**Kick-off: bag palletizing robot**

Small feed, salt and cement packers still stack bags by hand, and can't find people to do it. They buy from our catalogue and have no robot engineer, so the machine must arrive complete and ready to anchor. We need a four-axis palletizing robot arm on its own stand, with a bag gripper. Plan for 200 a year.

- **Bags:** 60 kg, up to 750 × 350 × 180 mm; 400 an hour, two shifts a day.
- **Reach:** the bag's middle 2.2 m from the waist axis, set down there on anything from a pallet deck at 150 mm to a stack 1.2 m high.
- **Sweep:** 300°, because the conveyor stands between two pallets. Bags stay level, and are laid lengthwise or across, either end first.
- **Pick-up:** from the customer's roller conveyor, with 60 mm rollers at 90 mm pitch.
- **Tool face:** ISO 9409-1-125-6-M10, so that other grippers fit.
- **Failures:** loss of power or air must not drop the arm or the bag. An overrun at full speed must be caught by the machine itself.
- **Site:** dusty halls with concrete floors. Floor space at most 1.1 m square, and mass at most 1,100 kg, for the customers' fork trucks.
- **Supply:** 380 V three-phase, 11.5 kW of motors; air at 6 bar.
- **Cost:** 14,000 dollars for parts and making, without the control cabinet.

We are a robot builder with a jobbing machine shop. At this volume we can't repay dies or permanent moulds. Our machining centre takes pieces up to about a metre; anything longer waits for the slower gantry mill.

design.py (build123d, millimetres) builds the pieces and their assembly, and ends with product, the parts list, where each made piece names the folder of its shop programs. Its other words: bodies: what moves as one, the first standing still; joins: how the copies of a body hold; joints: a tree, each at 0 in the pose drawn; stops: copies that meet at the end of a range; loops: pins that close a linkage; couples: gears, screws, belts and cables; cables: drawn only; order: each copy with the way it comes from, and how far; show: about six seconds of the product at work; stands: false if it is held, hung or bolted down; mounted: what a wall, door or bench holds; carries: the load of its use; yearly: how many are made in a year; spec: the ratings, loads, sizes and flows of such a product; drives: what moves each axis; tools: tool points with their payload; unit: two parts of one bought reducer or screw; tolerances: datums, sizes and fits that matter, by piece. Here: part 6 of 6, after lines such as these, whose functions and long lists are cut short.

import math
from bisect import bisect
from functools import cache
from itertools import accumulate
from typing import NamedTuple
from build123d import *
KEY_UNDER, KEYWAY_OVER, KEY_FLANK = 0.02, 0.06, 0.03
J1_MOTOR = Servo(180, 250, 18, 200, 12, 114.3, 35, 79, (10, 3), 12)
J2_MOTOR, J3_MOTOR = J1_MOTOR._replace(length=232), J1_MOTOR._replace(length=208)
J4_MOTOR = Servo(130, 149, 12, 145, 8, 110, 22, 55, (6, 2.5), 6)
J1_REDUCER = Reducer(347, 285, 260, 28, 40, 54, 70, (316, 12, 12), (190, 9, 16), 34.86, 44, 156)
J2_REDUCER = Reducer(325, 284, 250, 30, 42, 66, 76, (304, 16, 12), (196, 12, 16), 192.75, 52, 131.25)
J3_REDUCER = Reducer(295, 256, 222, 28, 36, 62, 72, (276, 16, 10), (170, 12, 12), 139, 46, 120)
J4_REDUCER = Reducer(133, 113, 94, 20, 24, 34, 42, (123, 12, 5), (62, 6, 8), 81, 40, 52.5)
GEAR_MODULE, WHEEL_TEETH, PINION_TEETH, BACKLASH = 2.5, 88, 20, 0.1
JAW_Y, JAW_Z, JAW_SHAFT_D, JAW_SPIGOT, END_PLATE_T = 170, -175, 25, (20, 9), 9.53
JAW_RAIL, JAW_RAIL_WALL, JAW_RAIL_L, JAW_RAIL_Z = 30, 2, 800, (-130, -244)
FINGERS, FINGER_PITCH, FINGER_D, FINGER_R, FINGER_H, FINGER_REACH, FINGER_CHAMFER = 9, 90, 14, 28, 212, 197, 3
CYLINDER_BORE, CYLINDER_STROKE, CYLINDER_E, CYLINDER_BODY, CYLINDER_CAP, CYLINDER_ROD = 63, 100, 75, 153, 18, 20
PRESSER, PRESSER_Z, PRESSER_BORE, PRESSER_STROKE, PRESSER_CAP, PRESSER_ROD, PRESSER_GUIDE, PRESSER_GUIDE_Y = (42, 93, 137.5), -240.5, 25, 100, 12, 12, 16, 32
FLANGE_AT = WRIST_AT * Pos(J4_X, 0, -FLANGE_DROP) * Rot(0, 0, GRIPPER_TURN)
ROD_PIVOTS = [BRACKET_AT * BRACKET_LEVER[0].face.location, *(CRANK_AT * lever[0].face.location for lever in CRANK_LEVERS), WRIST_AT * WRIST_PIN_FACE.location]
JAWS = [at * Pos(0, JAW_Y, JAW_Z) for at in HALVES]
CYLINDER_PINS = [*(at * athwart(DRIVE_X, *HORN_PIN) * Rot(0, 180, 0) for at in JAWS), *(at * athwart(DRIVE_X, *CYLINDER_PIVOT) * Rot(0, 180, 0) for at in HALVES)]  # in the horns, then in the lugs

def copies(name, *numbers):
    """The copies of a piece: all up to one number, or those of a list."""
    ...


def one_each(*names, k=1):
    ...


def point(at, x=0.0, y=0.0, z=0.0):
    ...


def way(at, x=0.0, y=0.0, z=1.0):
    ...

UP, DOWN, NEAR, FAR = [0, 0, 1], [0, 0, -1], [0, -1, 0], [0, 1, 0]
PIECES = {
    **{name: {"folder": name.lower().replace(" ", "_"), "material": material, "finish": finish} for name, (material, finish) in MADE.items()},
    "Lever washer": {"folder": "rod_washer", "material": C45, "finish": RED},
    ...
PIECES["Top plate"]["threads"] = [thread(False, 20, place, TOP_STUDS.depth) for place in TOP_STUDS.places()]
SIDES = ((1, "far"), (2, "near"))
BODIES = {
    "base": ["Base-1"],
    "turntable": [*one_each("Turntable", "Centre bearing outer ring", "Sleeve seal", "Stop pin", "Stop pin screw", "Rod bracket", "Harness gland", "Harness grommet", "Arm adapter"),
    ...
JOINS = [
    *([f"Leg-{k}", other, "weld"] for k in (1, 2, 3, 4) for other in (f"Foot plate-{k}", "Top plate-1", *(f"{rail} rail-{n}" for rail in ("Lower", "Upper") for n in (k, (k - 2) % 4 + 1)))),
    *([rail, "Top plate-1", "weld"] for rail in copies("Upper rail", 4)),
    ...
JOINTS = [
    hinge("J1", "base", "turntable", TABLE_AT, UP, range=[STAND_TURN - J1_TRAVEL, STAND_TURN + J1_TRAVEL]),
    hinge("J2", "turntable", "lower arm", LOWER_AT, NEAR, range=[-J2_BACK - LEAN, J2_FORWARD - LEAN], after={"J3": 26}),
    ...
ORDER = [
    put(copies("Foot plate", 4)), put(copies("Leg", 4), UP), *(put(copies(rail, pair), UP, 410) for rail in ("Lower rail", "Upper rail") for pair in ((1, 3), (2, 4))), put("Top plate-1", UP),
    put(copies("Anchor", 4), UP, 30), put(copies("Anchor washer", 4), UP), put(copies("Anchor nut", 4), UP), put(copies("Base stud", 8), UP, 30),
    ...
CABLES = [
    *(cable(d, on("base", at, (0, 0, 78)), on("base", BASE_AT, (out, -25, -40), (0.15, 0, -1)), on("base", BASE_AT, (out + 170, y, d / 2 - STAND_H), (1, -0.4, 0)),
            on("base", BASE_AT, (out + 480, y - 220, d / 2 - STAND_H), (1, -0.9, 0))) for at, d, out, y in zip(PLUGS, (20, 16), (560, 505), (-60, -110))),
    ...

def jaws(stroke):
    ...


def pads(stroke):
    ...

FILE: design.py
def flanks(m, width):
    """Of a motor's key, or of its keyway."""
    return {"features": [{"at": [(m.shaft + m.key[1]) / 2, y, m.shaft_length / 2], "place": KEY_FLANK} for y in (width / 2, -width / 2)]}


MOTORS = {"J1": J1_MOTOR, "J2": J2_MOTOR, "J3": J3_MOTOR, "J4": J4_MOTOR}
TOLERANCES = {**{f"{axis} rotor": flanks(m, m.key_width) for axis, m in MOTORS.items()},
              **{f"{axis} input gear": flanks(m, m.keyway) for axis, m in MOTORS.items() if axis != "J1"}}
BAG_KG = 60
product = {
    "name": "Four-axis palletizing robot with bag gripper", "yearly": 200, "pieces": PIECES, "bodies": BODIES, "joins": JOINS, "joints": JOINTS,
    "loops": [{"between": ["rear rod", "bell crank"], "at": point(ROD_PIVOTS[1]), "axis": NEAR}, {"between": ["front rod", "wrist"], "at": point(ROD_PIVOTS[3]), "axis": NEAR},
              *({"between": [f"{name} piston", f"{name} jaw"], "at": point(CYLINDER_PINS[k - 1]), "axis": way(JAWS[k - 1], 1, 0, 0)} for k, name in SIDES)],
    "stops": [{"joint": f"{name} {joint}", "at": at, "between": one_each(*pair, k=k)} for k, name in SIDES
              for joint, pair, stroke in (("piston", ("Piston rod", "Cylinder"), CYLINDER_STROKE), ("presser", ("Presser rod", "Presser"), PRESSER_STROKE)) for at in (0, stroke)],
    "couples": [{"follows": "J1 wheel", "drive": "J1", "ratio": -J1_REDUCER.ratio, "between": one_each("J1 centre gear", "J1 carrier"), "unit": True},
                {"follows": "J1 rotor", "drive": "J1 wheel", "ratio": -WHEEL_TEETH / PINION_TEETH, "between": one_each("J1 pinion", "J1 wheel")},
                *({"follows": f"{axis} rotor", "drive": axis, "ratio": ratio, "between": one_each(f"{axis} input gear", f"{axis} carrier"), "unit": True}
                  for axis, ratio in (("J2", J2_REDUCER.ratio), ("J3", -J3_REDUCER.ratio), ("J4", J4_REDUCER.ratio)))],
    # J1 and J4 are rated as their reducers; J2 and J3 as their motors, through gearing that gives 85 percent. Pistons and pressers are rated as they push, at 6 bar.
    # The motors give the rated torque up to their rated speed, and reach the top speeds only for the moments of a stroke. The controller lengthens J2's ramps with the reach, so that
    # J1's bearings stay under their 8,820 N m of tilt; the peaks are for an emergency stop, for which they bear 17,640.
    "drives": [*({"joint": axis, "by": one_each(f"{axis} stator", f"{axis} rotor"), "rated": rated, "peak": peak, "speed": speed, "brake": True}
                 for axis, rated, peak, speed in (("J1", 1960, 4900, 73), ("J2", 4680, 11000, 76), ("J3", 2240, 5600, 76), ("J4", 245, 610, 121))),
               *({"joint": f"{name} piston", "by": one_each("Cylinder", "Piston rod", k=k), "rated": 1870, "peak": 1870, "speed": 200} for k, name in SIDES),
               *({"joint": f"{name} presser", "by": one_each("Presser", "Presser rod", k=k), "rated": 295, "peak": 295, "speed": 300} for k, name in SIDES)],
    "tools": [{"on": "Gripper plate-1", "at": point(FLANGE_AT, z=JAW_Z + JAW_RAIL_Z[1]), "payload_kg": BAG_KG}],  # with the gripper, 112 kg at the flange
    "carries": [{"on": copies("Finger", 2 * FINGERS), "newtons": round(9.81 * BAG_KG)}],
    "order": ORDER, "cables": CABLES, "tolerances": TOLERANCES,
    "show": [{"move": {**jaws(CYLINDER_STROKE), "J2": 30, "J3": 12}, "seconds": 1.2},
             {"move": {**jaws(0), **pads(60)}, "seconds": 0.6},
             {"move": {"J2": -5, "J3": 5}, "seconds": 0.8},
             {"move": {"J1": 110, "J4": -200, "J2": 20, "J3": -15}, "seconds": 1.7},
             {"move": {"J2": 42, "J3": -8}, "seconds": 0.7},
             {"move": {**jaws(CYLINDER_STROKE), **pads(PRESSER_STROKE)}, "seconds": 0.6},
             {"move": {"J1": 0, "J2": 0, "J3": 0, "J4": 0, **jaws(0), **pads(0)}, "seconds": 1.7}],
    "stands": False, "mounted": copies("Anchor", 4) + copies("Foot plate", 4),  # the floor holds the anchors, and their nuts draw the feet down onto it
    "spec": {"grams": 935000, "volts": 380, "watts": 11500}}  # the mass is an estimate: 700 kg of arm, with stand and gripper
